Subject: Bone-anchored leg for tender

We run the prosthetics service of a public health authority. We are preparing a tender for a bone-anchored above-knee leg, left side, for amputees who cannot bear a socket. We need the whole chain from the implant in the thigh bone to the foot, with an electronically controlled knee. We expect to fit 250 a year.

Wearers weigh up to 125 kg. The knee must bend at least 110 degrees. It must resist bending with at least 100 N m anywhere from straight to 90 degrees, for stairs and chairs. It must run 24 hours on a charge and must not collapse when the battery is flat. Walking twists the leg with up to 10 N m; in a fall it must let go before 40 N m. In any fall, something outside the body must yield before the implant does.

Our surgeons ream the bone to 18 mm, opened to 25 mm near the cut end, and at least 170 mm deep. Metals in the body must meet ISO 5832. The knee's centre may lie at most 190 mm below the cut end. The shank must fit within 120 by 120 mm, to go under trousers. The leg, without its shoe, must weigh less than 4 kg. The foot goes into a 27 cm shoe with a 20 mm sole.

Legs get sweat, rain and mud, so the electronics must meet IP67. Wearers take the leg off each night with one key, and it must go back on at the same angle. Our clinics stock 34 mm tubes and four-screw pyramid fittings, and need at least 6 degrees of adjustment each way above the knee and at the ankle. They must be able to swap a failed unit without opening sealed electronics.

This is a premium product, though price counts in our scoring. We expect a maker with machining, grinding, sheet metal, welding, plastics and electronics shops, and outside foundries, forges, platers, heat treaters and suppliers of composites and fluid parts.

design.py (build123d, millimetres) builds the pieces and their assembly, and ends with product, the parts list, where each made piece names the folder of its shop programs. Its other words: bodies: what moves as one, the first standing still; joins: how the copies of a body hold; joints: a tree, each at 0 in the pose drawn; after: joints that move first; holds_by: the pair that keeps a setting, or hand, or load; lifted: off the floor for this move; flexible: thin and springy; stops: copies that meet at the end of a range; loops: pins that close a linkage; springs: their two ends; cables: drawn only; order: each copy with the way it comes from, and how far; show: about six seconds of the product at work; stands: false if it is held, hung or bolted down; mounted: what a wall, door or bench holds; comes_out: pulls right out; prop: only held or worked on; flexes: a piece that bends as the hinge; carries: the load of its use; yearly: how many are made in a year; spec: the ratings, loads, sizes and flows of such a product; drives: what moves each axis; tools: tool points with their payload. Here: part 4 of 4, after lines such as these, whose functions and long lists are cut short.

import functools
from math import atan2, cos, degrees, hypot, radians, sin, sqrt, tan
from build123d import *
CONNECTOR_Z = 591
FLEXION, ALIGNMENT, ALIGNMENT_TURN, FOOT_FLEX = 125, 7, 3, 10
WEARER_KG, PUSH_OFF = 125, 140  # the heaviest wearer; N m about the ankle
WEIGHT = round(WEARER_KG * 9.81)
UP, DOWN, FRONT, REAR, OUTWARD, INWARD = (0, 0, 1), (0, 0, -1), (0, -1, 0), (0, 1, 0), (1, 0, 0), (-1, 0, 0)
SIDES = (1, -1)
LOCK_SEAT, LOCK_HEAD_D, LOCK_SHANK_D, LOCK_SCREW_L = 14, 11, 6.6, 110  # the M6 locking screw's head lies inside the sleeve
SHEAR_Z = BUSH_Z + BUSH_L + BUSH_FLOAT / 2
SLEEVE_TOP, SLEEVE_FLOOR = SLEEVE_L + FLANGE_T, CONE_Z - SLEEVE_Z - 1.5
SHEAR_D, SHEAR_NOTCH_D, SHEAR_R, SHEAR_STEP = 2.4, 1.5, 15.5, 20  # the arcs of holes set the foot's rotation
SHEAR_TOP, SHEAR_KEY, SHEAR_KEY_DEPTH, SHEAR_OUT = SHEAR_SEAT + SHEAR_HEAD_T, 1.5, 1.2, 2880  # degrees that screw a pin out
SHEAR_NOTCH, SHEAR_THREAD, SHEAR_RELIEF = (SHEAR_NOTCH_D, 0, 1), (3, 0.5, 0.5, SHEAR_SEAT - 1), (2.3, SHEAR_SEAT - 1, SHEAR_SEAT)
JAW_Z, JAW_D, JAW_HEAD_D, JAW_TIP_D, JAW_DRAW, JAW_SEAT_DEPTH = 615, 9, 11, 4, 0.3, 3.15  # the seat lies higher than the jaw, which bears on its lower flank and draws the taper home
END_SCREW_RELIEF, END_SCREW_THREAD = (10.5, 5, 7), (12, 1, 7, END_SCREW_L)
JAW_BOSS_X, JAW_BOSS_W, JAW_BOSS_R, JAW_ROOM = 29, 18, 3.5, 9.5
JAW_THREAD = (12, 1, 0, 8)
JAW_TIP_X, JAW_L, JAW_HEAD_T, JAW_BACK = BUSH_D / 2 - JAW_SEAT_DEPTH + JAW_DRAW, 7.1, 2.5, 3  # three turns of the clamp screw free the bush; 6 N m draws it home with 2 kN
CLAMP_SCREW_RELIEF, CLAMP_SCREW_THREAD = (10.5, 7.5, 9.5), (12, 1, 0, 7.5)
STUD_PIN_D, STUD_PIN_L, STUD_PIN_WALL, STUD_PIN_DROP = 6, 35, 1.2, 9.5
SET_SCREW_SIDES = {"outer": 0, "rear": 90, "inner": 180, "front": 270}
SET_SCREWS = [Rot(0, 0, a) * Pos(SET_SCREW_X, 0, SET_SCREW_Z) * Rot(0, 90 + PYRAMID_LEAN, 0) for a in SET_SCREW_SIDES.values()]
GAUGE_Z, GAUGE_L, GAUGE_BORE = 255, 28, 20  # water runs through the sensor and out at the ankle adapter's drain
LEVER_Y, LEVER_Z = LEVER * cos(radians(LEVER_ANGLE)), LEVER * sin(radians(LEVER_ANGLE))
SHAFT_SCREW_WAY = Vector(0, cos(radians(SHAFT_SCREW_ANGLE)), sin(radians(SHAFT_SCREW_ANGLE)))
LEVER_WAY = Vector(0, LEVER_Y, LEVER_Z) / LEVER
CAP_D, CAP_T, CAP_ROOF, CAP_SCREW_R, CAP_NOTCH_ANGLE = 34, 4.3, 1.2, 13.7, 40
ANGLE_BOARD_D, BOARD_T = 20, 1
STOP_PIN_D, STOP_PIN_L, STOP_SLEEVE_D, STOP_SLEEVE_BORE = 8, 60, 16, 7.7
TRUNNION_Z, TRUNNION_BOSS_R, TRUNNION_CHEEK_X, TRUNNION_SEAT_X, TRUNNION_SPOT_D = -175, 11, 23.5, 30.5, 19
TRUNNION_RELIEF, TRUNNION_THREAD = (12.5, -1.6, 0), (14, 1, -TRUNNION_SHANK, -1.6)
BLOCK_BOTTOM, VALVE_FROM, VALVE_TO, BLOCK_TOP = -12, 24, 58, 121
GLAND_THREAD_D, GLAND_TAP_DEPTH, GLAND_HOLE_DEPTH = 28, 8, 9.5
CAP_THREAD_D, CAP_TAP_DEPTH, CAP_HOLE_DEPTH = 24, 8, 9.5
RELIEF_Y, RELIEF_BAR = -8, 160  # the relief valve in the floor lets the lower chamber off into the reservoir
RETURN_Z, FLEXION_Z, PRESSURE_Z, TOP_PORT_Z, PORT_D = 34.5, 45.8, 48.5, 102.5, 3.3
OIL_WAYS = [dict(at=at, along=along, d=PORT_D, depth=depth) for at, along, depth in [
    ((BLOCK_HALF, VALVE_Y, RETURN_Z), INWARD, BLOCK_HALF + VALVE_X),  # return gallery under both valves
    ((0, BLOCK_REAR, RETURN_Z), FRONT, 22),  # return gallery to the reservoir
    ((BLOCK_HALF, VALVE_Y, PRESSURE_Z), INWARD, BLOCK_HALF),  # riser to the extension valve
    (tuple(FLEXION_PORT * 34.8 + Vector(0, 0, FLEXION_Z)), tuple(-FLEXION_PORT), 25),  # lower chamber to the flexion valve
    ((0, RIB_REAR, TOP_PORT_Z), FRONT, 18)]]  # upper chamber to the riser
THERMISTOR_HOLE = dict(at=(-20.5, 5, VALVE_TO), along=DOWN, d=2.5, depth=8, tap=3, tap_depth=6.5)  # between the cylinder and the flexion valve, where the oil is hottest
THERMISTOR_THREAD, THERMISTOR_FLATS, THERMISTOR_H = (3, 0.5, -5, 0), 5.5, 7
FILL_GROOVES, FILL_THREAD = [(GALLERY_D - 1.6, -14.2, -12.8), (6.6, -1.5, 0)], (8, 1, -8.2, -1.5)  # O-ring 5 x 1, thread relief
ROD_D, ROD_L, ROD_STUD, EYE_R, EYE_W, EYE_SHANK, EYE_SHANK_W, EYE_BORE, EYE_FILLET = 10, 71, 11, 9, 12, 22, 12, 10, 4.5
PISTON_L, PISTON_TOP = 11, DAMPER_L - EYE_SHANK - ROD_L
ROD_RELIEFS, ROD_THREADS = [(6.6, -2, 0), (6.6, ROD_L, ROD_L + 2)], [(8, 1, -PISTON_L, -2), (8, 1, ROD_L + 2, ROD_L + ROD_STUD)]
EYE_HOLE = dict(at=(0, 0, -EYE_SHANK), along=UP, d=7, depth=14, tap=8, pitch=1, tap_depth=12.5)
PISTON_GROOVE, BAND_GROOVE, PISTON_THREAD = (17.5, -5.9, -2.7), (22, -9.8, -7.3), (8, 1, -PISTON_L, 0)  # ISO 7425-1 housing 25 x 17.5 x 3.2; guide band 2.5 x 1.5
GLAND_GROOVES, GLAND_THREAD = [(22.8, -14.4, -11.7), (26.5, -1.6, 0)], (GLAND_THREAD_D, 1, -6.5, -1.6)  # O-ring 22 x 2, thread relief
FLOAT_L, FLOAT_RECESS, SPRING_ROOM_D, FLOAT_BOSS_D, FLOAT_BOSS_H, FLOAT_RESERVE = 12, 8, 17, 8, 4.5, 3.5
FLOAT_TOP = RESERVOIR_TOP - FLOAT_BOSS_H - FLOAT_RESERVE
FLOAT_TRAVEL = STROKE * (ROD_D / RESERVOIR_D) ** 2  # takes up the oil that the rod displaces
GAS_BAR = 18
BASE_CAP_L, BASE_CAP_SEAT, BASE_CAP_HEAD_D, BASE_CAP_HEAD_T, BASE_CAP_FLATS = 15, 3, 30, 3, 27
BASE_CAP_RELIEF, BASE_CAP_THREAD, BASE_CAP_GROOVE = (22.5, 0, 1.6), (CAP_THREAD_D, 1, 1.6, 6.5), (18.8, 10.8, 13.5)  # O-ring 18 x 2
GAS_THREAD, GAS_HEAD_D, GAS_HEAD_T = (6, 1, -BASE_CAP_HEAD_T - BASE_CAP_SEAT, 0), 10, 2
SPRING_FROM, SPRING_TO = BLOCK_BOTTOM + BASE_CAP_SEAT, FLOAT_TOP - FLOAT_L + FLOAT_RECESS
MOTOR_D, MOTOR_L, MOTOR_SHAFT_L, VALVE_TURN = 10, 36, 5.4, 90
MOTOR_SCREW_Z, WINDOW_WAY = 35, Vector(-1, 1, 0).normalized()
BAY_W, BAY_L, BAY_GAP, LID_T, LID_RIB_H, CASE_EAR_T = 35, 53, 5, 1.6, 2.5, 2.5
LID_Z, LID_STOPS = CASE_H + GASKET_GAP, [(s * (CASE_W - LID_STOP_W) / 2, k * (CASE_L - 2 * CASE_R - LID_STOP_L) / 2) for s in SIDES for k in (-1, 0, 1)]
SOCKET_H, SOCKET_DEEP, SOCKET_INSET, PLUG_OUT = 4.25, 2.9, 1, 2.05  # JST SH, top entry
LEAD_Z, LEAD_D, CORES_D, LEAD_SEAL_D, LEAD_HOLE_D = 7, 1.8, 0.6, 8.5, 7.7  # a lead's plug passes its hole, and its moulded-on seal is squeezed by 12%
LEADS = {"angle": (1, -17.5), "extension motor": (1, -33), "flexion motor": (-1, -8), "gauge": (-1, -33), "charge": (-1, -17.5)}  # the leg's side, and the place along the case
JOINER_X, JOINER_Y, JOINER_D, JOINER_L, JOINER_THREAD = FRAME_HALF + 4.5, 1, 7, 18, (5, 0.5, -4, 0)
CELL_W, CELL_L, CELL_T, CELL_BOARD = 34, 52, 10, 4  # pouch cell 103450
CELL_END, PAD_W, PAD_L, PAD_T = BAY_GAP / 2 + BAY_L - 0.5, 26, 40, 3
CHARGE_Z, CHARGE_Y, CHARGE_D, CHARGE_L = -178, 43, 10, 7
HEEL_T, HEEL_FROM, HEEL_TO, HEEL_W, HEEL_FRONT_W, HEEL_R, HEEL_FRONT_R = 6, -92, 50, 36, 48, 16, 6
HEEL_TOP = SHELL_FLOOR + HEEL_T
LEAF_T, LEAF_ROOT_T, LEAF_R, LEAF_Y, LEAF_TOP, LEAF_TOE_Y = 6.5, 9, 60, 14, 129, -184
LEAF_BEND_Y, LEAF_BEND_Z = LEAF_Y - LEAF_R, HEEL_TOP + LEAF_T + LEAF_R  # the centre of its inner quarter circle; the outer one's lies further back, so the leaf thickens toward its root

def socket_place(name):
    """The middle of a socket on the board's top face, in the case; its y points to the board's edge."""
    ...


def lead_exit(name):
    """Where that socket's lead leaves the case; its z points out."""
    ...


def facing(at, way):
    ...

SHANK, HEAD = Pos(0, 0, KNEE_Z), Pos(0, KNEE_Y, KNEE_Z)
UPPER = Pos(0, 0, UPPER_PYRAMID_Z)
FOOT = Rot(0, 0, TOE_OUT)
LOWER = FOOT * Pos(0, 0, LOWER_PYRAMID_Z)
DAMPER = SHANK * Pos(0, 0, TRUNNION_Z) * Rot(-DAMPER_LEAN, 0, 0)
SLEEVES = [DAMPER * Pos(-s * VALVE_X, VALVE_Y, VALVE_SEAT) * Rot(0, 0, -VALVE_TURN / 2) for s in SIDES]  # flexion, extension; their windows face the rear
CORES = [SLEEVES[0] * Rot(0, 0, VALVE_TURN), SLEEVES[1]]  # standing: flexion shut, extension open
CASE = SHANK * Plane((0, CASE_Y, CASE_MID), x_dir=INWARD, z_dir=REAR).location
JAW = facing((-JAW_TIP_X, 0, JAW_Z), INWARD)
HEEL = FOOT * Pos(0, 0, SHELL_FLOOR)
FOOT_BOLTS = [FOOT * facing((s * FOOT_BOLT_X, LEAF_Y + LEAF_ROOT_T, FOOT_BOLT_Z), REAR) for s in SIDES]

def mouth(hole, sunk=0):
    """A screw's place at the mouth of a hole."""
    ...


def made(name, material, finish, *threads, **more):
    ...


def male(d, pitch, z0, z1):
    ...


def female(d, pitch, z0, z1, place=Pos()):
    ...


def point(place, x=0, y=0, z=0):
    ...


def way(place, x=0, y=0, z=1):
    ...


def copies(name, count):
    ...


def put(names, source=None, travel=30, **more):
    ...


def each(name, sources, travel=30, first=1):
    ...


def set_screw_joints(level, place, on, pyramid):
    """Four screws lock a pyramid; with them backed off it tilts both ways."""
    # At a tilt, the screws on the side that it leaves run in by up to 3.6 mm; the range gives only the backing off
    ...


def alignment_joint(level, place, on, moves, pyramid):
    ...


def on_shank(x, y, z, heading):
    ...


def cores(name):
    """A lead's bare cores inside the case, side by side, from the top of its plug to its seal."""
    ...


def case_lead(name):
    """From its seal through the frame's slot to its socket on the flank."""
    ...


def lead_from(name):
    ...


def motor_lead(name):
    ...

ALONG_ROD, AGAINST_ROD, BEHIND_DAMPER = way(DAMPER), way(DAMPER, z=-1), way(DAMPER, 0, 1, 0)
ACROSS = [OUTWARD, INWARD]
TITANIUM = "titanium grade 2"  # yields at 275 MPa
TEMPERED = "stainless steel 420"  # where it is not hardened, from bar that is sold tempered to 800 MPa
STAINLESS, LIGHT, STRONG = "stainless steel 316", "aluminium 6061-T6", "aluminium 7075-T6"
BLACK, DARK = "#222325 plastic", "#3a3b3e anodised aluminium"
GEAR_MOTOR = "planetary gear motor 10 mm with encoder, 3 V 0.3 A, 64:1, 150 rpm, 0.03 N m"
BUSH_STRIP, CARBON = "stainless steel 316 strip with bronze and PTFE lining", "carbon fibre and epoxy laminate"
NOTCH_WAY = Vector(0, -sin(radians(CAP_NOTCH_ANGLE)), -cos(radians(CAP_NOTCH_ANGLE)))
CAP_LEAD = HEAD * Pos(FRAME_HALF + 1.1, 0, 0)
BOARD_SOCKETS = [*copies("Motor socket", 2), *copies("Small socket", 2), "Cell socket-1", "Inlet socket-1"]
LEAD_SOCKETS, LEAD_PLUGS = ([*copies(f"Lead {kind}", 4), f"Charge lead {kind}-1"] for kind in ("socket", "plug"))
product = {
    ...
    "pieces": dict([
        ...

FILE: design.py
        made("Taper sleeve", TEMPERED, "stainless steel"),
        made("Lower liner", "phosphor bronze", "bronze"),
        made("Safety bush", TEMPERED, "stainless steel"),
        made("Shear pin", "brass C360", "brass", male(*SHEAR_THREAD)),
        made("End screw", TEMPERED, "stainless steel", male(*END_SCREW_THREAD)),
        made("Connector body", TITANIUM, "titanium", female(*JAW_THREAD, facing((-JAW_BOSS_X, 0, JAW_Z - CONNECTOR_Z), OUTWARD))),
        made("Clamp jaw", TEMPERED, "stainless steel"),
        made("Clamp screw", STAINLESS, "stainless steel", male(*CLAMP_SCREW_THREAD)),
        made("Connector plate", TITANIUM, "titanium"),
        made("Receiver", TEMPERED, "#6f7072 steel"),
        made("Pyramid", TEMPERED, "stainless steel"),  # hardened to 42 HRC, and yields at 1100 MPa
        made("Knee head", STRONG, DARK),
        made("Knee shaft", TEMPERED, "stainless steel"),
        made("Rod pin", TEMPERED, "stainless steel"),
        made("Thrust washer", "acetal (POM)", "white plastic"),
        made("Magnet cup", "ABS", "white plastic"),
        made("Frame", "aluminium A356", "#18191b paint", *[female(*TRUNNION_THREAD[:2], s * TRUNNION_SEAT_X, s * TRUNNION_CHEEK_X, facing((0, 0, TRUNNION_Z), OUTWARD)) for s in SIDES]),  # T6; its inside fillets are left out
        made("Pivot cap", "PA12", BLACK),
        made("Angle board", "FR4", "green"),
        made("Bumper", "TPU", "black rubber"),  # polyurethane, 95 Shore A
        made("Trunnion pin", TEMPERED, "stainless steel", male(*TRUNNION_THREAD)),
        made("Cylinder block", LIGHT, "#8d8b78 anodised aluminium", female(GLAND_THREAD_D, 1, BLOCK_TOP, BLOCK_TOP - GLAND_TAP_DEPTH), female(CAP_THREAD_D, 1, BLOCK_BOTTOM, BLOCK_BOTTOM + CAP_TAP_DEPTH)),
        made("Fill plug", STAINLESS, "stainless steel", male(*FILL_THREAD)),
        made("Gland", STRONG, "aluminium", male(*GLAND_THREAD)),
        made("Seal retainer", "brass C360", "brass"),
        made("Piston rod", "alloy steel 42CrMo4", "chrome", *[male(*thread) for thread in ROD_THREADS]),
        made("Piston", STRONG, "aluminium", female(*PISTON_THREAD)),
        made("Rod eye", STRONG, "aluminium", female(8, 1, -EYE_SHANK, EYE_HOLE["tap_depth"] - EYE_SHANK)),
        made("Reservoir piston", LIGHT, "#8d8b78 anodised aluminium"),
        made("Reservoir spring", "stainless spring steel 301", "stainless steel"),
        made("Reservoir cap", STRONG, "aluminium", male(*BASE_CAP_THREAD), female(*GAS_THREAD[:2], -BASE_CAP_HEAD_T, BASE_CAP_SEAT)),
        made("Valve sleeve", TEMPERED, "stainless steel"),
        made("Valve core", TEMPERED, "stainless steel"),
        made("Coupler", "brass C360", "brass"),
        made("Motor hood", "PA12", "#8d8b78 plastic"),
        made("Electronics case", "PA12", "#55575a plastic"),  # its pores, and the lid's, are sealed with resin under vacuum
        made("Main board", "FR4", "green"),
        made("Case gasket", "foam", "black rubber"),  # closed-cell EPDM sponge
        made("Cell pad", "foam", "#3a3b3e plastic"),
        made("Case lid", "PA12", "#55575a plastic"),
        made("Knee cover", "PA12", BLACK),
        made("Shin cover", "PA12", BLACK),
        made("Calf cover", "PA12", BLACK),
        made("Tube", LIGHT, "#8a8968 anodised aluminium"),
        made("Ankle adapter", TEMPERED, "chrome"),
        made("Foot adapter", STRONG, DARK),
        made("Heel wedge", "rubber NR", "black rubber"),
        made("Toe pad", "rubber NR", "black rubber"),
        made("Foot shell", "TPU", "#dfa573 plastic"),
        *[(name, {"bought": size}) for name, size in [
            ("Gland O-ring", "ORING 22x2"), ("Piston O-ring", "ORING 17x2.62"), ("Reservoir O-ring", "ORING 18x2"), ("Cap O-ring", "ORING 18x2"),
            ("Core O-ring", "ORING 3.1x1"), ("Fill O-ring", "ORING 5x1"), ("Sleeve O-ring", "ORING 8.5x1"), ("Tube ring", "ORING 33x2")]],  # nitrile, 90 Shore; the turning ones 70
        ("Locking screw", {"bought": f"ISO4762 M6x{LOCK_SCREW_L}", "material": "titanium alloy Ti-6Al-4V", "finish": "titanium"}),  # ISO 5832-3; its head bears in the double cone and draws the taper home in the stem
        *[(name, {"bought": size, "finish": "stainless steel"}) for name, size in [  # A4-80; metal threads take medium thread locker
            ("Key pin", "ISO2338 3x4"), ("Plate screw", "ISO4762 M5x12"), ("Upper set screw", "ISO4026 M8x14"), ("Lower set screw", "ISO4026 M8x14"), ("Shaft screw", "ISO4026 M5x6"), ("Cap screw", "ISO10642 M2x8"),
            ("Clock pin", "ISO2338 3x4"), ("Pyramid key", "ISO2338 3x8"), ("Rod pin screw", "ISO4026 M4x6"), ("Stop screw", "ISO4026 M2x5"), ("Motor screw", "ISO4026 M2x2"),
            ("Tube clamp screw", "ISO4762 M5x20"), ("Tube screw", "ISO4762 M3x6"), ("Coupler screw", "ISO4026 M2x3"), ("Hood screw", "ISO7380 M2.5x5"), ("Board screw", "TAPPING 2.2x6.5"),
            ("Lid screw", "TAPPING 2.2x9.5"), ("Case screw", "ISO7380 M3x8"), ("Foot washer", "ISO7089 M8"), ("Foot bolt", "ISO4762 M8x25"), ("Heel bolt", "ISO10642 M6x25"), ("Heel washer", "ISO7089 M6"), ("Heel nut", "ISO7040 M6")]],
        *[(name, {"bought": size, "finish": "blackened steel"}) for name, size in [("Knee cover screw", "ISO7380 M3x8"), ("Cover screw", "TAPPING 2.9x16")]],
        *[(name, {"bought": size, "material": material, "finish": finish, "grams": grams}) for name, size, material, finish, grams in [
            ("Forefoot spring", f"carbon spring foot, size 27, for {WEARER_KG} kg: forefoot leaf", CARBON, "#18191b plastic", 127),
            ("Heel spring", f"carbon spring foot, size 27, for {WEARER_KG} kg: heel leaf", CARBON, "#18191b plastic", 53),
            ("Stop pin", f"hardened stainless dowel pin {STOP_PIN_D} m6 x {STOP_PIN_L}, ISO 8734", "hardened stainless steel", "ground steel", 23.7),
            ("Pyramid pin", f"slotted spring pin ISO 8752 {STUD_PIN_D} x {STUD_PIN_L}, heavy duty, stainless", "stainless spring steel 301", "stainless steel", 4.6),
            ("Core washer", "thrust washer 2.7 x 6 x 0.5, bronze with PTFE lining", "bronze with PTFE lining", "bronze", 0.09),  # keeps the oil's 40 to 80 N off the gear motor's shaft, for 0.015 N m at most
            ("Magnet", "diametrically magnetised disc magnet 6 x 2.5", "sintered NdFeB, nickel plated", "nickel", 0.53),
            ("Port plug", "ball expander sealing plug 4 x 4, 350 bar", "stainless steel", "stainless steel", 0.3),
            ("Knee bush", "wrapped composite bush 15 x 17 x 12", BUSH_STRIP, "stainless steel", 4.52),
            ("Trunnion bush", "flanged composite bush 10 x 12 x 7, flange 18", BUSH_STRIP, "stainless steel", 2.87),
            ("Rod guide", "wrapped composite bush 10 x 12 x 10", BUSH_STRIP, "stainless steel", 2.59),
            ("Eye bush", "wrapped composite bush 8 x 10 x 12", BUSH_STRIP, "stainless steel", 2.54),
            ("Upper liner", "wrapped composite bush 24 x 27 x 10, open seam", BUSH_STRIP, "stainless steel", 9),
            ("Stop sleeve", "polyurethane buffer tube 16 for an 8 pin, 90 shore a", "rubber", "black rubber", 6.6),
            ("Relief valve", f"insert pressure relief valve 6 x 7, opens at {RELIEF_BAR} bar", "stainless steel", "stainless steel", 1.2),
            ("Motor boot", "nitrile end cap 14 x 48, pierced for a 1.8 lead", "rubber NBR", "black rubber", 2.2),
            ("Reserve capacitor", "flat supercapacitor 220 mF 4.2 V, 0.3 ohm, 21 x 14 x 2.2", "aluminium", "aluminium", 1),
            ("Lead clip", "self-adhesive cable clip for 7 mm", "PA6", "black plastic", 0.3),
            ("Rod seal", "hydraulic rod seal 10 x 18 x 5, polyurethane u-cup, 400 bar", "polyurethane 93 shore a", "blue", 0.84),
            ("Wiper", "rod wiper seal 10 x 15 x 3.5, metal cased", "rubber NBR", "black rubber", 0.8),
            ("Check valve", "insert check valve 6 x 7, 350 bar", "stainless steel", "stainless steel", 1.2),
            ("Valve motor", GEAR_MOTOR, "steel", "steel", 14),
            ("Valve motor shaft", GEAR_MOTOR, "steel", "steel", 0.5),
            ("Motor socket", "JST SH socket BM07B-SRSS with keyed plug, 7 poles, 1 A", "PA6", "white plastic", 0.3),
            ("Small socket", "JST SH socket BM04B-SRSS with keyed plug, 4 poles, 1 A", "PA6", "white plastic", 0.2),
            ("Cell socket", "JST SH socket BM03B-SRSS with keyed plug, 3 poles, 1 A", "PA6", "white plastic", 0.17),
            ("Inlet socket", "JST SH socket BM02B-SRSS with keyed plug, 2 poles, 1 A", "PA6", "white plastic", 0.14),
            ("Lead seal", "cable seal 8.5 x 1.8, silicone", "silicone", "#d9772b plastic", 0.16),
            ("Vent membrane", "adhesive acoustic vent membrane 9 mm, IP67", "fabric", "white plastic", 0.02),
            ("Cell", "lithium pouch cell 103450, 3.7 V, 2 Ah, with protection board and thermistor", "cell in aluminium foil", "aluminium", 35),
            ("Charge socket", "magnetic charging socket 10 mm, 2 poles, 5 V 1 A, IP67", "PA6", "black plastic", 2),
            ("Load sensor", "hollow strain gauge load sensor with amplifier for a 34 mm tube, 3.3 V, potted, IP67", "aluminium", "aluminium", 18)]],
        *[(name, {"bought": size, "material": material, "finish": finish, "grams": grams, "flexible": True}) for name, size, material, finish, grams in [  # sprung into their grooves
            ("Retaining ring", "spiral retaining ring for a 24 mm shaft, 0.9 thick, stainless", "stainless spring steel 301", "stainless steel", 1.1),
            ("Glide ring", "endless piston seal ring 25 x 3.1, carbon-filled PTFE, for aluminium bores, ISO 7425-1, 250 bar", "PTFE", "black plastic", 0.7),
            ("Guide band", "split piston guide band 25 x 22 x 2.5, carbon-filled PTFE", "PTFE", "black plastic", 0.6)]],
        ("Gas valve", {"bought": f"nitrogen charging valve M6 with seal, 250 bar, charged to {GAS_BAR} bar", "material": "stainless steel", "finish": "stainless steel", "grams": 2, "threads": [male(*GAS_THREAD)]}),
        ("Thermistor", {"bought": "screw-in NTC thermistor M3, 10 kohm, to 150 C, potted, IP67", "material": "stainless steel", "finish": "stainless steel", "grams": 1, "threads": [male(*THERMISTOR_THREAD)]}),
        *[(f"{lead} {kind}", {"bought": f"miniature circular cable {kind} M5, keyed, {poles} poles, 1 A, IP67", "material": "PA6", "finish": "black plastic", "grams": 1.5, "threads": [thread(*JOINER_THREAD)]})
          for lead, poles in [("Lead", 7), ("Charge lead", 2)] for kind, thread in [("socket", female), ("plug", male)]],
        ("Sandal", {"bought": "walking sandal, left, EU 43", "material": "rubber", "finish": "black rubber", "grams": 330, "prop": True}),
    ]),
    "bodies": {
        "implant": ["Stem-1", "Double cone-1", "Locking screw-1", "Taper sleeve-1", "Key pin-1", "Retaining ring-1", "End screw-1"],
        "rear shear pin": ["Shear pin-1"], "front shear pin": ["Shear pin-2"],
        "bush": ["Safety bush-1", "Upper liner-1"], "clamp jaw": ["Clamp jaw-1"], "clamp screw": ["Clamp screw-1"],
        "connector": ["Connector body-1", "Lower liner-1", "Clock pin-1", "Connector plate-1", *copies("Plate screw", 4), "Receiver-1"],
        **{f"{level} {side} screw": [f"{level.title()} set screw-{k + 1}"] for level in ("upper", "lower") for k, side in enumerate(SET_SCREW_SIDES)},
        "head": ["Pyramid-1", "Pyramid key-1", "Pyramid pin-1", "Knee head-1", "Knee shaft-1", "Shaft screw-1", *copies("Thrust washer", 2), "Magnet cup-1", "Magnet-1", "Rod pin-1", "Rod pin screw-1"],
        "shank": ["Frame-1", *copies("Knee bush", 2), *copies("Pivot cap", 2), *copies("Cap screw", 4), "Angle board-1", *copies("Bumper", 2), "Stop pin-1", "Stop sleeve-1", *copies("Trunnion pin", 2), "Tube clamp screw-1",
                  "Electronics case-1", "Main board-1", *copies("Board screw", 2), *BOARD_SOCKETS, *copies("Lead seal", 5), "Cell-1", "Cell pad-1", "Vent membrane-1", "Case gasket-1", "Case lid-1",
                  *copies("Lid screw", 6), *copies("Case screw", 2), "Knee cover-1", *copies("Knee cover screw", 2), "Shin cover-1", "Calf cover-1", *copies("Cover screw", 4), "Charge socket-1",
                  "Reserve capacitor-1", *copies("Lead clip", 5), *LEAD_SOCKETS, *LEAD_PLUGS, "Tube-1", "Tube ring-1", "Load sensor-1", "Ankle adapter-1", *copies("Tube screw", 2)],
        "damper": ["Cylinder block-1", *copies("Trunnion bush", 2), *copies("Check valve", 2), *copies("Port plug", 5), "Fill plug-1", "Fill O-ring-1", "Gland-1", "Gland O-ring-1", "Rod seal-1", "Seal retainer-1", "Rod guide-1", "Wiper-1",
                   "Reservoir spring-1", "Reservoir cap-1", "Cap O-ring-1", "Gas valve-1", "Thermistor-1", "Relief valve-1", *copies("Valve sleeve", 2), *copies("Sleeve O-ring", 2), *copies("Valve motor", 2), *copies("Motor screw", 2), *copies("Motor boot", 2), "Motor hood-1", *copies("Hood screw", 2)],
        "rod": ["Piston rod-1", "Piston-1", "Piston O-ring-1", "Glide ring-1", "Guide band-1", "Rod eye-1", "Eye bush-1"],
        "reservoir piston": ["Reservoir piston-1", "Reservoir O-ring-1"],
        **{f"{name} valve": [f"Valve core-{k}", f"Core O-ring-{k}", f"Coupler-{k}", f"Core washer-{k}", f"Coupler screw-{k}", f"Stop screw-{k}", f"Valve motor shaft-{k}"] for k, name in ((1, "flexion"), (2, "extension"))},
        "ankle": ["Pyramid-2", "Pyramid key-2", "Pyramid pin-2", "Foot adapter-1", *copies("Foot washer", 2), *copies("Foot bolt", 2)],
        "foot": ["Forefoot spring-1", "Heel spring-1", *copies("Heel bolt", 2), *copies("Heel washer", 2), *copies("Heel nut", 2), "Heel wedge-1", *copies("Toe pad", 2), "Foot shell-1", "Sandal-1"],
    },
    "joins": [
        ["Key pin-1", "Taper sleeve-1", "press"], ["Magnet cup-1", "Knee shaft-1", "glue"], ["Magnet-1", "Magnet cup-1", "glue"], ["Stop pin-1", "Frame-1", "press"], ["Stop sleeve-1", "Stop pin-1", "press"],
        ["Upper liner-1", "Safety bush-1", "glue"], ["Lower liner-1", "Connector body-1", "press"], ["Clock pin-1", "Connector body-1", "press"],
        *[[name, "Knee head-1", "press"] for name in copies("Thrust washer", 2)],
        *[[name, "Frame-1", "press"] for name in copies("Knee bush", 2)], *[[name, "Frame-1", "glue"] for name in copies("Bumper", 2)],
        ["Angle board-1", "Pivot cap-1", "glue"],  # potted, with its lead
        ["Tube-1", "Frame-1", "clamp"], ["Tube ring-1", "Tube-1", "press"], ["Tube-1", "Ankle adapter-1", "glue"], ["Load sensor-1", "Tube-1", "glue"], ["Charge socket-1", "Calf cover-1", "glue"],
        *[[name, "Cylinder block-1", "press"] for name in copies("Trunnion bush", 2) + copies("Check valve", 2) + ["Relief valve-1"] + copies("Valve sleeve", 2)],
        *[[name, "Cylinder block-1", "press"] for name in copies("Port plug", 5)],  # a plug slips in, and its ball, driven home, spreads its ribs into the wall
        *[[name, "Gland-1", "press"] for name in ("Seal retainer-1", "Rod guide-1", "Wiper-1")], ["Eye bush-1", "Rod eye-1", "press"],
        *[[f"Motor boot-{k}", f"Valve sleeve-{k}", "press"] for k in (1, 2)],
        *[[f"Valve motor-{k}", f"Valve sleeve-{k}", "glue"] for k in (1, 2)],  # retaining compound bears the oil's thrust on the core
        *[[f"Lead clip-{k}", other, how] for k, socket in enumerate(LEAD_SOCKETS, 1) for other, how in (("Frame-1", "glue"), (socket, "clamp"))],
        *[[f"{name}-{k}", seat, "press"] for k, seat in ((1, "Knee head-1"), (2, "Foot adapter-1")) for name in ("Pyramid", "Pyramid key", "Pyramid pin")],
        ["Piston-1", "Piston rod-1", "glue"], ["Rod eye-1", "Piston rod-1", "glue"],  # high-strength thread locker, as the rod is free to turn
        *[[name, "Main board-1", "solder"] for name in BOARD_SOCKETS + ["Reserve capacitor-1"]], *[[name, "Electronics case-1", "press"] for name in copies("Lead seal", 5)], ["Cell pad-1", "Case lid-1", "glue"], ["Vent membrane-1", "Case lid-1", "glue"],
        ["Foot shell-1", "Heel spring-1", "snap"], ["Heel wedge-1", "Heel spring-1", "glue"], *[[name, "Forefoot spring-1", "glue"] for name in copies("Toe pad", 2)],
    ],
    "joints": [
        *[{"name": f"{side} shear pin", "type": "screw", "pitch": SHEAR_THREAD[1], "on": "implant", "moves": f"{side} shear pin", "at": [0, s * SHEAR_R, SHEAR_Z], "axis": UP, "range": [0, SHEAR_OUT], "comes_out": True,
           "holds_by": [f"Shear pin-{k}", "Taper sleeve-1"]} for k, side, s in ((1, "rear", 1), (2, "front", -1))],
        {"name": "overload twist", "type": "hinge", "on": "implant", "moves": "bush", "at": [0, 0, SHEAR_Z], "axis": UP, "after": {"rear shear pin": SHEAR_OUT, "front shear pin": SHEAR_OUT}, "holds_by": ["Shear pin-1", "Safety bush-1"]},
        {"name": "leg off", "type": "slide", "on": "bush", "moves": "connector", "at": [0, 0, JAW_Z], "axis": DOWN, "range": [0, SLEEVE_TOP + 2], "comes_out": True, "after": {"clamp screw": 360 * JAW_BACK, "clamp jaw": JAW_BACK},
         "holds_by": ["Clamp jaw-1", "Safety bush-1"], "lifted": True},
        {"name": "clamp screw", "type": "screw", "pitch": JAW_THREAD[1], "on": "connector", "moves": "clamp screw", "at": point(JAW), "axis": INWARD, "range": [0, 360 * JAW_BACK], "holds_by": ["Clamp screw-1", "Clamp jaw-1"]},
        # The bush's seat pushes the jaw's 45 degree cone back as the leg is drawn off.
        {"name": "clamp jaw", "type": "slide", "on": "connector", "moves": "clamp jaw", "at": point(JAW), "axis": INWARD, "range": [0, JAW_BACK], "after": {"clamp screw": 360 * JAW_BACK}, "holds_by": ["Clamp screw-1", "Clamp jaw-1"]},
        *set_screw_joints("upper", UPPER, "connector", "Pyramid-1"),
        alignment_joint("upper", UPPER, "connector", "head", "Pyramid-1"),
        {"name": "knee", "type": "hinge", "on": "head", "moves": "shank", "at": point(HEAD), "axis": OUTWARD, "range": [0, FLEXION], "holds_by": "load", "lifted": True},
        {"name": "damper swing", "type": "hinge", "on": "shank", "moves": "damper", "at": point(DAMPER), "axis": OUTWARD},
        {"name": "damper stroke", "type": "slide", "on": "damper", "moves": "rod", "at": point(DAMPER, z=PISTON_TOP), "axis": ALONG_ROD},
        {"name": "reservoir", "type": "slide", "on": "damper", "moves": "reservoir piston", "at": point(DAMPER, z=FLOAT_TOP), "axis": AGAINST_ROD, "range": [-FLOAT_RESERVE, round(FLOAT_TRAVEL, 1)], "holds_by": "load"},
        *[{"name": f"{name} valve", "type": "hinge", "on": "damper", "moves": f"{name} valve", "at": point(place), "axis": axis, "range": [0, VALVE_TURN]} for name, place, axis in zip(("flexion", "extension"), SLEEVES, (AGAINST_ROD, ALONG_ROD))],
        *set_screw_joints("lower", LOWER, "shank", "Pyramid-2"),
        alignment_joint("lower", LOWER, "shank", "ankle", "Pyramid-2"),
        {"name": "foot flex", "type": "hinge", "on": "ankle", "moves": "foot", "at": point(FOOT, 0, LEAF_BEND_Y + (LEAF_R + LEAF_T / 2) * cos(radians(45)), LEAF_BEND_Z - (LEAF_R + LEAF_T / 2) * sin(radians(45))), "axis": way(FOOT, 1, 0, 0), "range": [-FOOT_FLEX, FOOT_FLEX], "flexes": "Forefoot spring-1", "holds_by": "load", "lifted": True},
    ],
    "loops": [{"between": ["rod", "head"], "at": point(HEAD, 0, LEVER_Y, LEVER_Z), "axis": OUTWARD}],
    "stops": [{"joint": "knee", "at": 0, "between": ["Knee head-1", "Bumper-1"]}, {"joint": "knee", "at": FLEXION, "between": ["Knee head-1", "Stop sleeve-1"]},
              {"joint": "reservoir", "at": -FLOAT_RESERVE, "between": ["Reservoir piston-1", "Cylinder block-1"]},
              *[{"joint": f"{name} valve", "at": at, "between": [f"Stop screw-{k}", f"Valve sleeve-{k}"]} for k, name in ((1, "flexion"), (2, "extension")) for at in (0, VALVE_TURN)]],
    "springs": [{"copy": "Reservoir spring-1", "from": ["damper", point(DAMPER, z=SPRING_FROM)], "to": ["reservoir piston", point(DAMPER, z=SPRING_TO)]}],
    # The knee has no motor: the thigh swings it, the damper brakes it and its gas straightens it. The relief valve gives way at 120 N m when it is straight, 195 at 45 degrees,
    # 160 at 90, 105 at 110 and 50 at the flexion stop. The processor moves only the two valves; at each start it runs them to their stops, until the encoders stand still.
    # It comes to each setting from the open side, which takes up the gearhead's play, and trims it by the knee's measured speed.
    "drives": [{"joint": f"{name} valve", "by": [f"Valve motor-{k}", f"Valve motor shaft-{k}"], "rated": 0.03, "peak": 0.04, "speed": 900} for k, name in ((1, "flexion"), (2, "extension"))],
    "tools": [{"on": "Heel spring-1", "at": point(HEEL), "payload_kg": WEARER_KG}],
    # Rails: VBAT 3.7 V, 0.85 A at most, from the cell (J1, three poles); +3V3, 40 mA, from the MCP1700; VBUS 5 V, 0.3 A, from the charge socket (J6, two poles) to the MCP73833, which reads the cell's thermistor.
    # Flexion motor: its DRV8837 bridge, pulsed to 3 V (its winding takes 0.4 A at a stop), and its encoder, on the seven-core lead at J2. Extension motor: the second bridge, and its encoder, on the lead at J3.
    # The damper's thermistor branches off the flexion motor's plug, on its seventh core and its ground, to an analogue input with a 10k pull-up. The processor shuts the valves further as the oil thins;
    # at 65 C it warns with the buzzer, and at 80 C it parks the knee at high resistance, so that it takes in no more heat, until the block has cooled to 55 C.
    # Angle board: +3V3 and I2C on the four-core lead at J4. Load sensor: +3V3 and two analogue lines on the lead at J5. Inertial chip, radio and buzzer sit on the main board.
    # There is no stop button. When the cell runs low or drops out, the processor warns and turns the flexion valve to its stance setting: that takes 0.03 C,
    # and the reserve capacitor gives 0.07 to 0.2 C. The watchdog restarts a processor that hangs, and a start shuts that valve first.
    "cables": [
        *[{"d": CORES_D, "finish": "grey rubber", "through": cores(name)} for name in LEADS],
        *[{"d": LEAD_D, "finish": "black rubber", "through": case_lead(name)} for name in LEADS],
        *[{"d": LEAD_D, "finish": "black rubber", "through": motor_lead(name)} for name in ("flexion motor", "extension motor")],
        {"d": 2 * CORES_D, "finish": "black rubber", "through": [
            lead_from("flexion motor"), on_shank(-31, 29, -98, [0.7, 0.2, 0.7]), ["damper", point(DAMPER, -26, 11, 86), way(DAMPER, 0.1, -1, 0.2)],
            ["damper", point(DAMPER * mouth(THERMISTOR_HOLE), z=THERMISTOR_H), AGAINST_ROD]]},
        {"d": LEAD_D, "finish": "grey rubber", "through": [
            lead_from("angle"), on_shank(35, 26, -104, UP), on_shank(32.7, 17, -92, [0, -0.6, 0.8]), on_shank(32.7, 11, -83, [0, -0.5, 0.87]), on_shank(33.2, -8, -32, UP),
            ["shank", point(CAP_LEAD, *NOTCH_WAY * (CAP_D / 2 + 1)), list(-NOTCH_WAY)], ["shank", point(CAP_LEAD, *NOTCH_WAY * (ANGLE_BOARD_D / 2 - 2)), list(-NOTCH_WAY)]]},
        {"d": LEAD_D, "finish": "red rubber", "through": [
            lead_from("charge"), on_shank(-30, 34, -126, DOWN), on_shank(-28, 32, -152, [0.1, 0, -1]), on_shank(-22, 30, -168, [0.6, -0.1, -0.8]), on_shank(-9, 27, CHARGE_Z + 0.5, [0.98, 0.05, -0.15]),
            on_shank(0, CHARGE_Y - CHARGE_L, CHARGE_Z, REAR)]},
        {"d": LEAD_D, "finish": "grey rubber", "through": [
            lead_from("gauge"), on_shank(-30, 28.5, -139, DOWN), on_shank(-27, 27.5, -160, [0.2, 0, -1]), on_shank(-17, 21, -182, [0.45, -0.5, -0.75]), on_shank(-8, 9, -195, [0.25, -0.35, -0.9]),
            ["shank", [0, GAUGE_BORE / 2 + 2, GAUGE_Z + GAUGE_L], DOWN]]},
        *[{"d": CORES_D, "finish": f"{colour} rubber", "through": [["shank", point(CASE * socket_place("cell"), x, 0, SOCKET_H + PLUG_OUT), REAR], ["shank", point(CASE, x, -BAY_GAP / 2 - 1, LID_Z - 0.5), UP],
                                                                   ["shank", point(CASE, x, CELL_END - CELL_L, LEAD_Z + 2), way(CASE, 0, 1, -0.5)]]}
          for colour, x in (("red", -1), ("yellow", 0), ("black", 1))],  # the cell's plus, thermistor and minus
    ],
    "order": [
        {"group": "gland", "steps": [put("Gland-1"), put("Rod seal-1", AGAINST_ROD, 12), put("Seal retainer-1", AGAINST_ROD, 10), put("Rod guide-1", ALONG_ROD, 20), put("Wiper-1", ALONG_ROD, 10), put("Gland O-ring-1", AGAINST_ROD, 10)]},
        {"group": "piston", "steps": [put("Piston rod-1"), put("Piston-1", AGAINST_ROD, 20), put("Piston O-ring-1", AGAINST_ROD, 15), put("Glide ring-1", ALONG_ROD, 10), put("Guide band-1", AGAINST_ROD, 10)]},
        {"group": "eye", "steps": [put("Rod eye-1"), put("Eye bush-1", OUTWARD, 20)]},
        {"group": "reservoir piston", "steps": [put("Reservoir piston-1"), put("Reservoir O-ring-1", ALONG_ROD, 10)]},
        {"group": "reservoir cap", "steps": [put("Reservoir cap-1"), put("Cap O-ring-1", ALONG_ROD, 10)]},
        *[{"group": f"sleeve {k}", "steps": [put(f"Valve sleeve-{k}"), put(f"Sleeve O-ring-{k}", AGAINST_ROD, 20)]} for k in (1, 2)],
        *[{"group": f"core {k}", "steps": [put(f"Valve core-{k}"), put(f"Core O-ring-{k}", ALONG_ROD, 15)]} for k in (1, 2)],
        *[{"group": f"motor {k}", "steps": [put([f"Valve motor-{k}", f"Valve motor shaft-{k}"]), put(f"Core washer-{k}", AGAINST_ROD, 10), put(f"Coupler-{k}", AGAINST_ROD, 15),
                                            put(f"Coupler screw-{k}", way(place, 0, 1, 0), 10)]} for k, place in enumerate(CORES, 1)],
        {"group": "fill plug", "steps": [put("Fill plug-1"), put("Fill O-ring-1", AGAINST_ROD, 10)]},
        {"group": "damper", "steps": [  # filled with oil under vacuum, with the reservoir piston held back, before its fill plug goes in; then charged with gas
            put("Cylinder block-1"), put([*copies("Check valve", 2), "Relief valve-1"], ALONG_ROD, 90), *each("Trunnion bush", ACROSS, 15), *[put(f"@sleeve {k}", ALONG_ROD, 90) for k in (1, 2)],
            *each("Port plug", [way(DAMPER * mouth(hole)) for hole in OIL_WAYS], 10), put("@reservoir piston", AGAINST_ROD, 50), put("Reservoir spring-1", AGAINST_ROD, 45), put("@reservoir cap", AGAINST_ROD, 25),
            put("@piston", ALONG_ROD, 40), put("@gland", ALONG_ROD, 80), put("@eye", ALONG_ROD, 20),
            *[step for k, (core, sleeve) in enumerate(zip(CORES, SLEEVES), 1) for step in (
                put(f"@core {k}", ALONG_ROD, 90), put(f"@motor {k}", ALONG_ROD, 90), put(f"Stop screw-{k}", way(core, 0, 1, 0), 15), put(f"Motor screw-{k}", way(sleeve, *WINDOW_WAY), 10), put(f"Motor boot-{k}", ALONG_ROD, 70))],
            put("@fill plug", ALONG_ROD, 20), put("Gas valve-1", AGAINST_ROD, 10), put("Thermistor-1", ALONG_ROD, 10),
            put("Motor hood-1", BEHIND_DAMPER), put(copies("Hood screw", 2), BEHIND_DAMPER, 15)]},
        {"group": "main board", "steps": [put("Main board-1"), put(BOARD_SOCKETS, REAR, 10), put("Reserve capacitor-1", FRONT, 10)]},
        {"group": "lid", "steps": [put("Case lid-1"), put("Cell pad-1", FRONT, 10), put("Vent membrane-1", REAR, 10)]},
        {"group": "case", "steps": [
            put("Electronics case-1"), *each("Lead seal", [way(CASE * lead_exit(name)) for name in LEADS], 10), put("@main board", REAR, 20), put(copies("Board screw", 2), REAR, 20), put("Cell-1", REAR, 20),
            put("Case gasket-1", REAR, 10), put("@lid", REAR, 10), put(copies("Lid screw", 6), REAR, 15)]},

        {"group": "head", "steps": [put("Knee head-1"), *each("Thrust washer", ACROSS, 10), put("Pyramid key-1", OUTWARD, 12), put("Pyramid-1", UP, 20), put("Pyramid pin-1", OUTWARD, 40)]},
        {"group": "magnet", "steps": [put("Magnet cup-1"), put("Magnet-1", OUTWARD, 10)]},
        {"group": "angle sensor", "steps": [put("Pivot cap-1"), put("Angle board-1", INWARD, 10)]},
        {"group": "calf", "steps": [put("Calf cover-1"), put("Charge socket-1", REAR, 15)]},
        {"group": "tube", "steps": [put("Tube-1"), put("Load sensor-1", UP, 90), put("Tube ring-1", DOWN), put("Ankle adapter-1", DOWN), *each("Tube screw", [way(FOOT, s, 0, 0) for s in SIDES], 15)]},
        {"group": "foot", "steps": [
            put("Foot adapter-1"), put("Pyramid key-2", way(FOOT, 1, 0, 0), 12), put("Pyramid-2", UP, 20), put("Pyramid pin-2", way(FOOT, 1, 0, 0), 40), put("Forefoot spring-1", DOWN), put(copies("Foot washer", 2), way(FOOT_BOLTS[0]), 10), put(copies("Foot bolt", 2), way(FOOT_BOLTS[0])), put("Heel wedge-1", DOWN),
            put("Heel spring-1", DOWN), put(copies("Heel bolt", 2), DOWN), put(copies("Heel washer", 2), UP, 15), put(copies("Heel nut", 2), UP, 15), put(copies("Toe pad", 2), DOWN, 15), put("Foot shell-1", DOWN, 100), put("Sandal-1", DOWN, 120)]},
        {"group": "leg", "steps": [
            put("Frame-1"), *each("Knee bush", ACROSS, 20), put(copies("Bumper", 2), UP), put("@case", REAR, 70), put(copies("Case screw", 2), REAR, 70),
            *each("Lead clip", [(side, 0, 0) for side, _ in LEADS.values()], 10), put(LEAD_SOCKETS, REAR, 40),
            put("Stop sleeve-1", REAR, 40), put("Stop pin-1", OUTWARD, 70), put("@head", REAR, 70), put("Knee shaft-1", OUTWARD, 70), put("Shaft screw-1", SHAFT_SCREW_WAY, 20), put("@damper", REAR, 70), *each("Trunnion pin", ACROSS, 20),
            put("Rod pin-1", OUTWARD, 45), put("Rod pin screw-1", LEVER_WAY, 15), put("@magnet", OUTWARD, 15), put("@angle sensor", OUTWARD, 15), put("Pivot cap-2", INWARD, 15), put(copies("Cap screw", 4)[:2], OUTWARD, 15), put(copies("Cap screw", 4)[2:], INWARD, 15),
            put("@tube", DOWN, 50), put("Tube clamp screw-1", OUTWARD, 25), put(LEAD_PLUGS, REAR, 15), put("Knee cover-1", UP, 100), *each("Knee cover screw", ACROSS, 20), put("Shin cover-1", FRONT, 60), put("@calf", REAR, 60),
            put(copies("Cover screw", 4), REAR, 60), put("@foot", DOWN), *each("Lower set screw", [way(LOWER * place) for place in SET_SCREWS], 20)]},
        {"group": "bush", "steps": [put("Safety bush-1"), put("Upper liner-1", UP, 15)]},
        {"group": "release", "steps": [put("Taper sleeve-1"), put("Key pin-1", REAR, 10), put("@bush", DOWN), put("Retaining ring-1", DOWN, 15), put(copies("Shear pin", 2), UP, 15)]},
        {"group": "connector", "steps": [put("Connector body-1"), put("Lower liner-1", UP, 35), put("Clock pin-1", OUTWARD, 10), put("Connector plate-1", DOWN, 15), put("Receiver-1", DOWN, 15), put(copies("Plate screw", 4), DOWN, 45)]},
        put("Stem-1"), put("Double cone-1", DOWN, 40), put("Locking screw-1", DOWN, 130), put("@release", DOWN, 20), put("End screw-1", DOWN, 25),
        put("@connector", DOWN, 35), put("Clamp jaw-1", INWARD, 20), put("Clamp screw-1", INWARD, 15), put("@leg", DOWN), *each("Upper set screw", [way(UPPER * place) for place in SET_SCREWS], 20),
    ],
    "show": [
        {"move": {"foot flex": -FOOT_FLEX}, "seconds": 0.6},
        {"move": {"flexion valve": VALVE_TURN}, "seconds": 0.3},
        {"move": {"knee": 65, "foot flex": 0, "reservoir": 5}, "seconds": 0.9},
        {"move": {"knee": 0, "reservoir": 0, "flexion valve": 0, "extension valve": 60}, "seconds": 0.9},
        {"move": {"foot flex": FOOT_FLEX, "extension valve": 0}, "seconds": 0.4},
        {"move": {"foot flex": 0, "flexion valve": 45}, "seconds": 0.4},
        {"move": {"knee": FLEXION, "reservoir": 8.9}, "seconds": 1.5},
        {"move": {"knee": 0, "reservoir": 0, "flexion valve": 0}, "seconds": 1.3},
    ],
    "carries": [{"on": ["Heel spring-1"], "newtons": WEIGHT, "way": UP}],
    "stands": False, "mounted": ["Stem-1"],
    "spec": {
        "grams": 3500,
        "volts": 3.7, "watts": 0.2, "run_hours": 24, "ip": 67,  # the covers let water in and out; case, motors, sensors, connectors and damper are sealed
        "loads": [{"in": "Cylinder block-1", "bar": 210}, {"on": "Forefoot spring-1", "newtons": WEIGHT, "way": UP, "at": point(FOOT, 0, -PUSH_OFF * 1000 / WEIGHT, HEEL_TOP)},
                  {"on": "Heel spring-1", "newtons": WEIGHT, "way": UP, "at": point(HEEL, 0, HEEL_TO - 10)}],
        "flows": [{"of": "hydraulic oil", "bar": 130, "in": point(DAMPER, -6, 6, z), "out": point(DAMPER, z=RETURN_Z), "open": {f"{name} valve": opened}, "shut": {f"{name} valve": VALVE_TURN - opened}, "bore": 0.8}
                  for name, z, opened in (("flexion", FLEXION_Z, VALVE_TURN), ("extension", TOP_PORT_Z, 0))],
    },
}
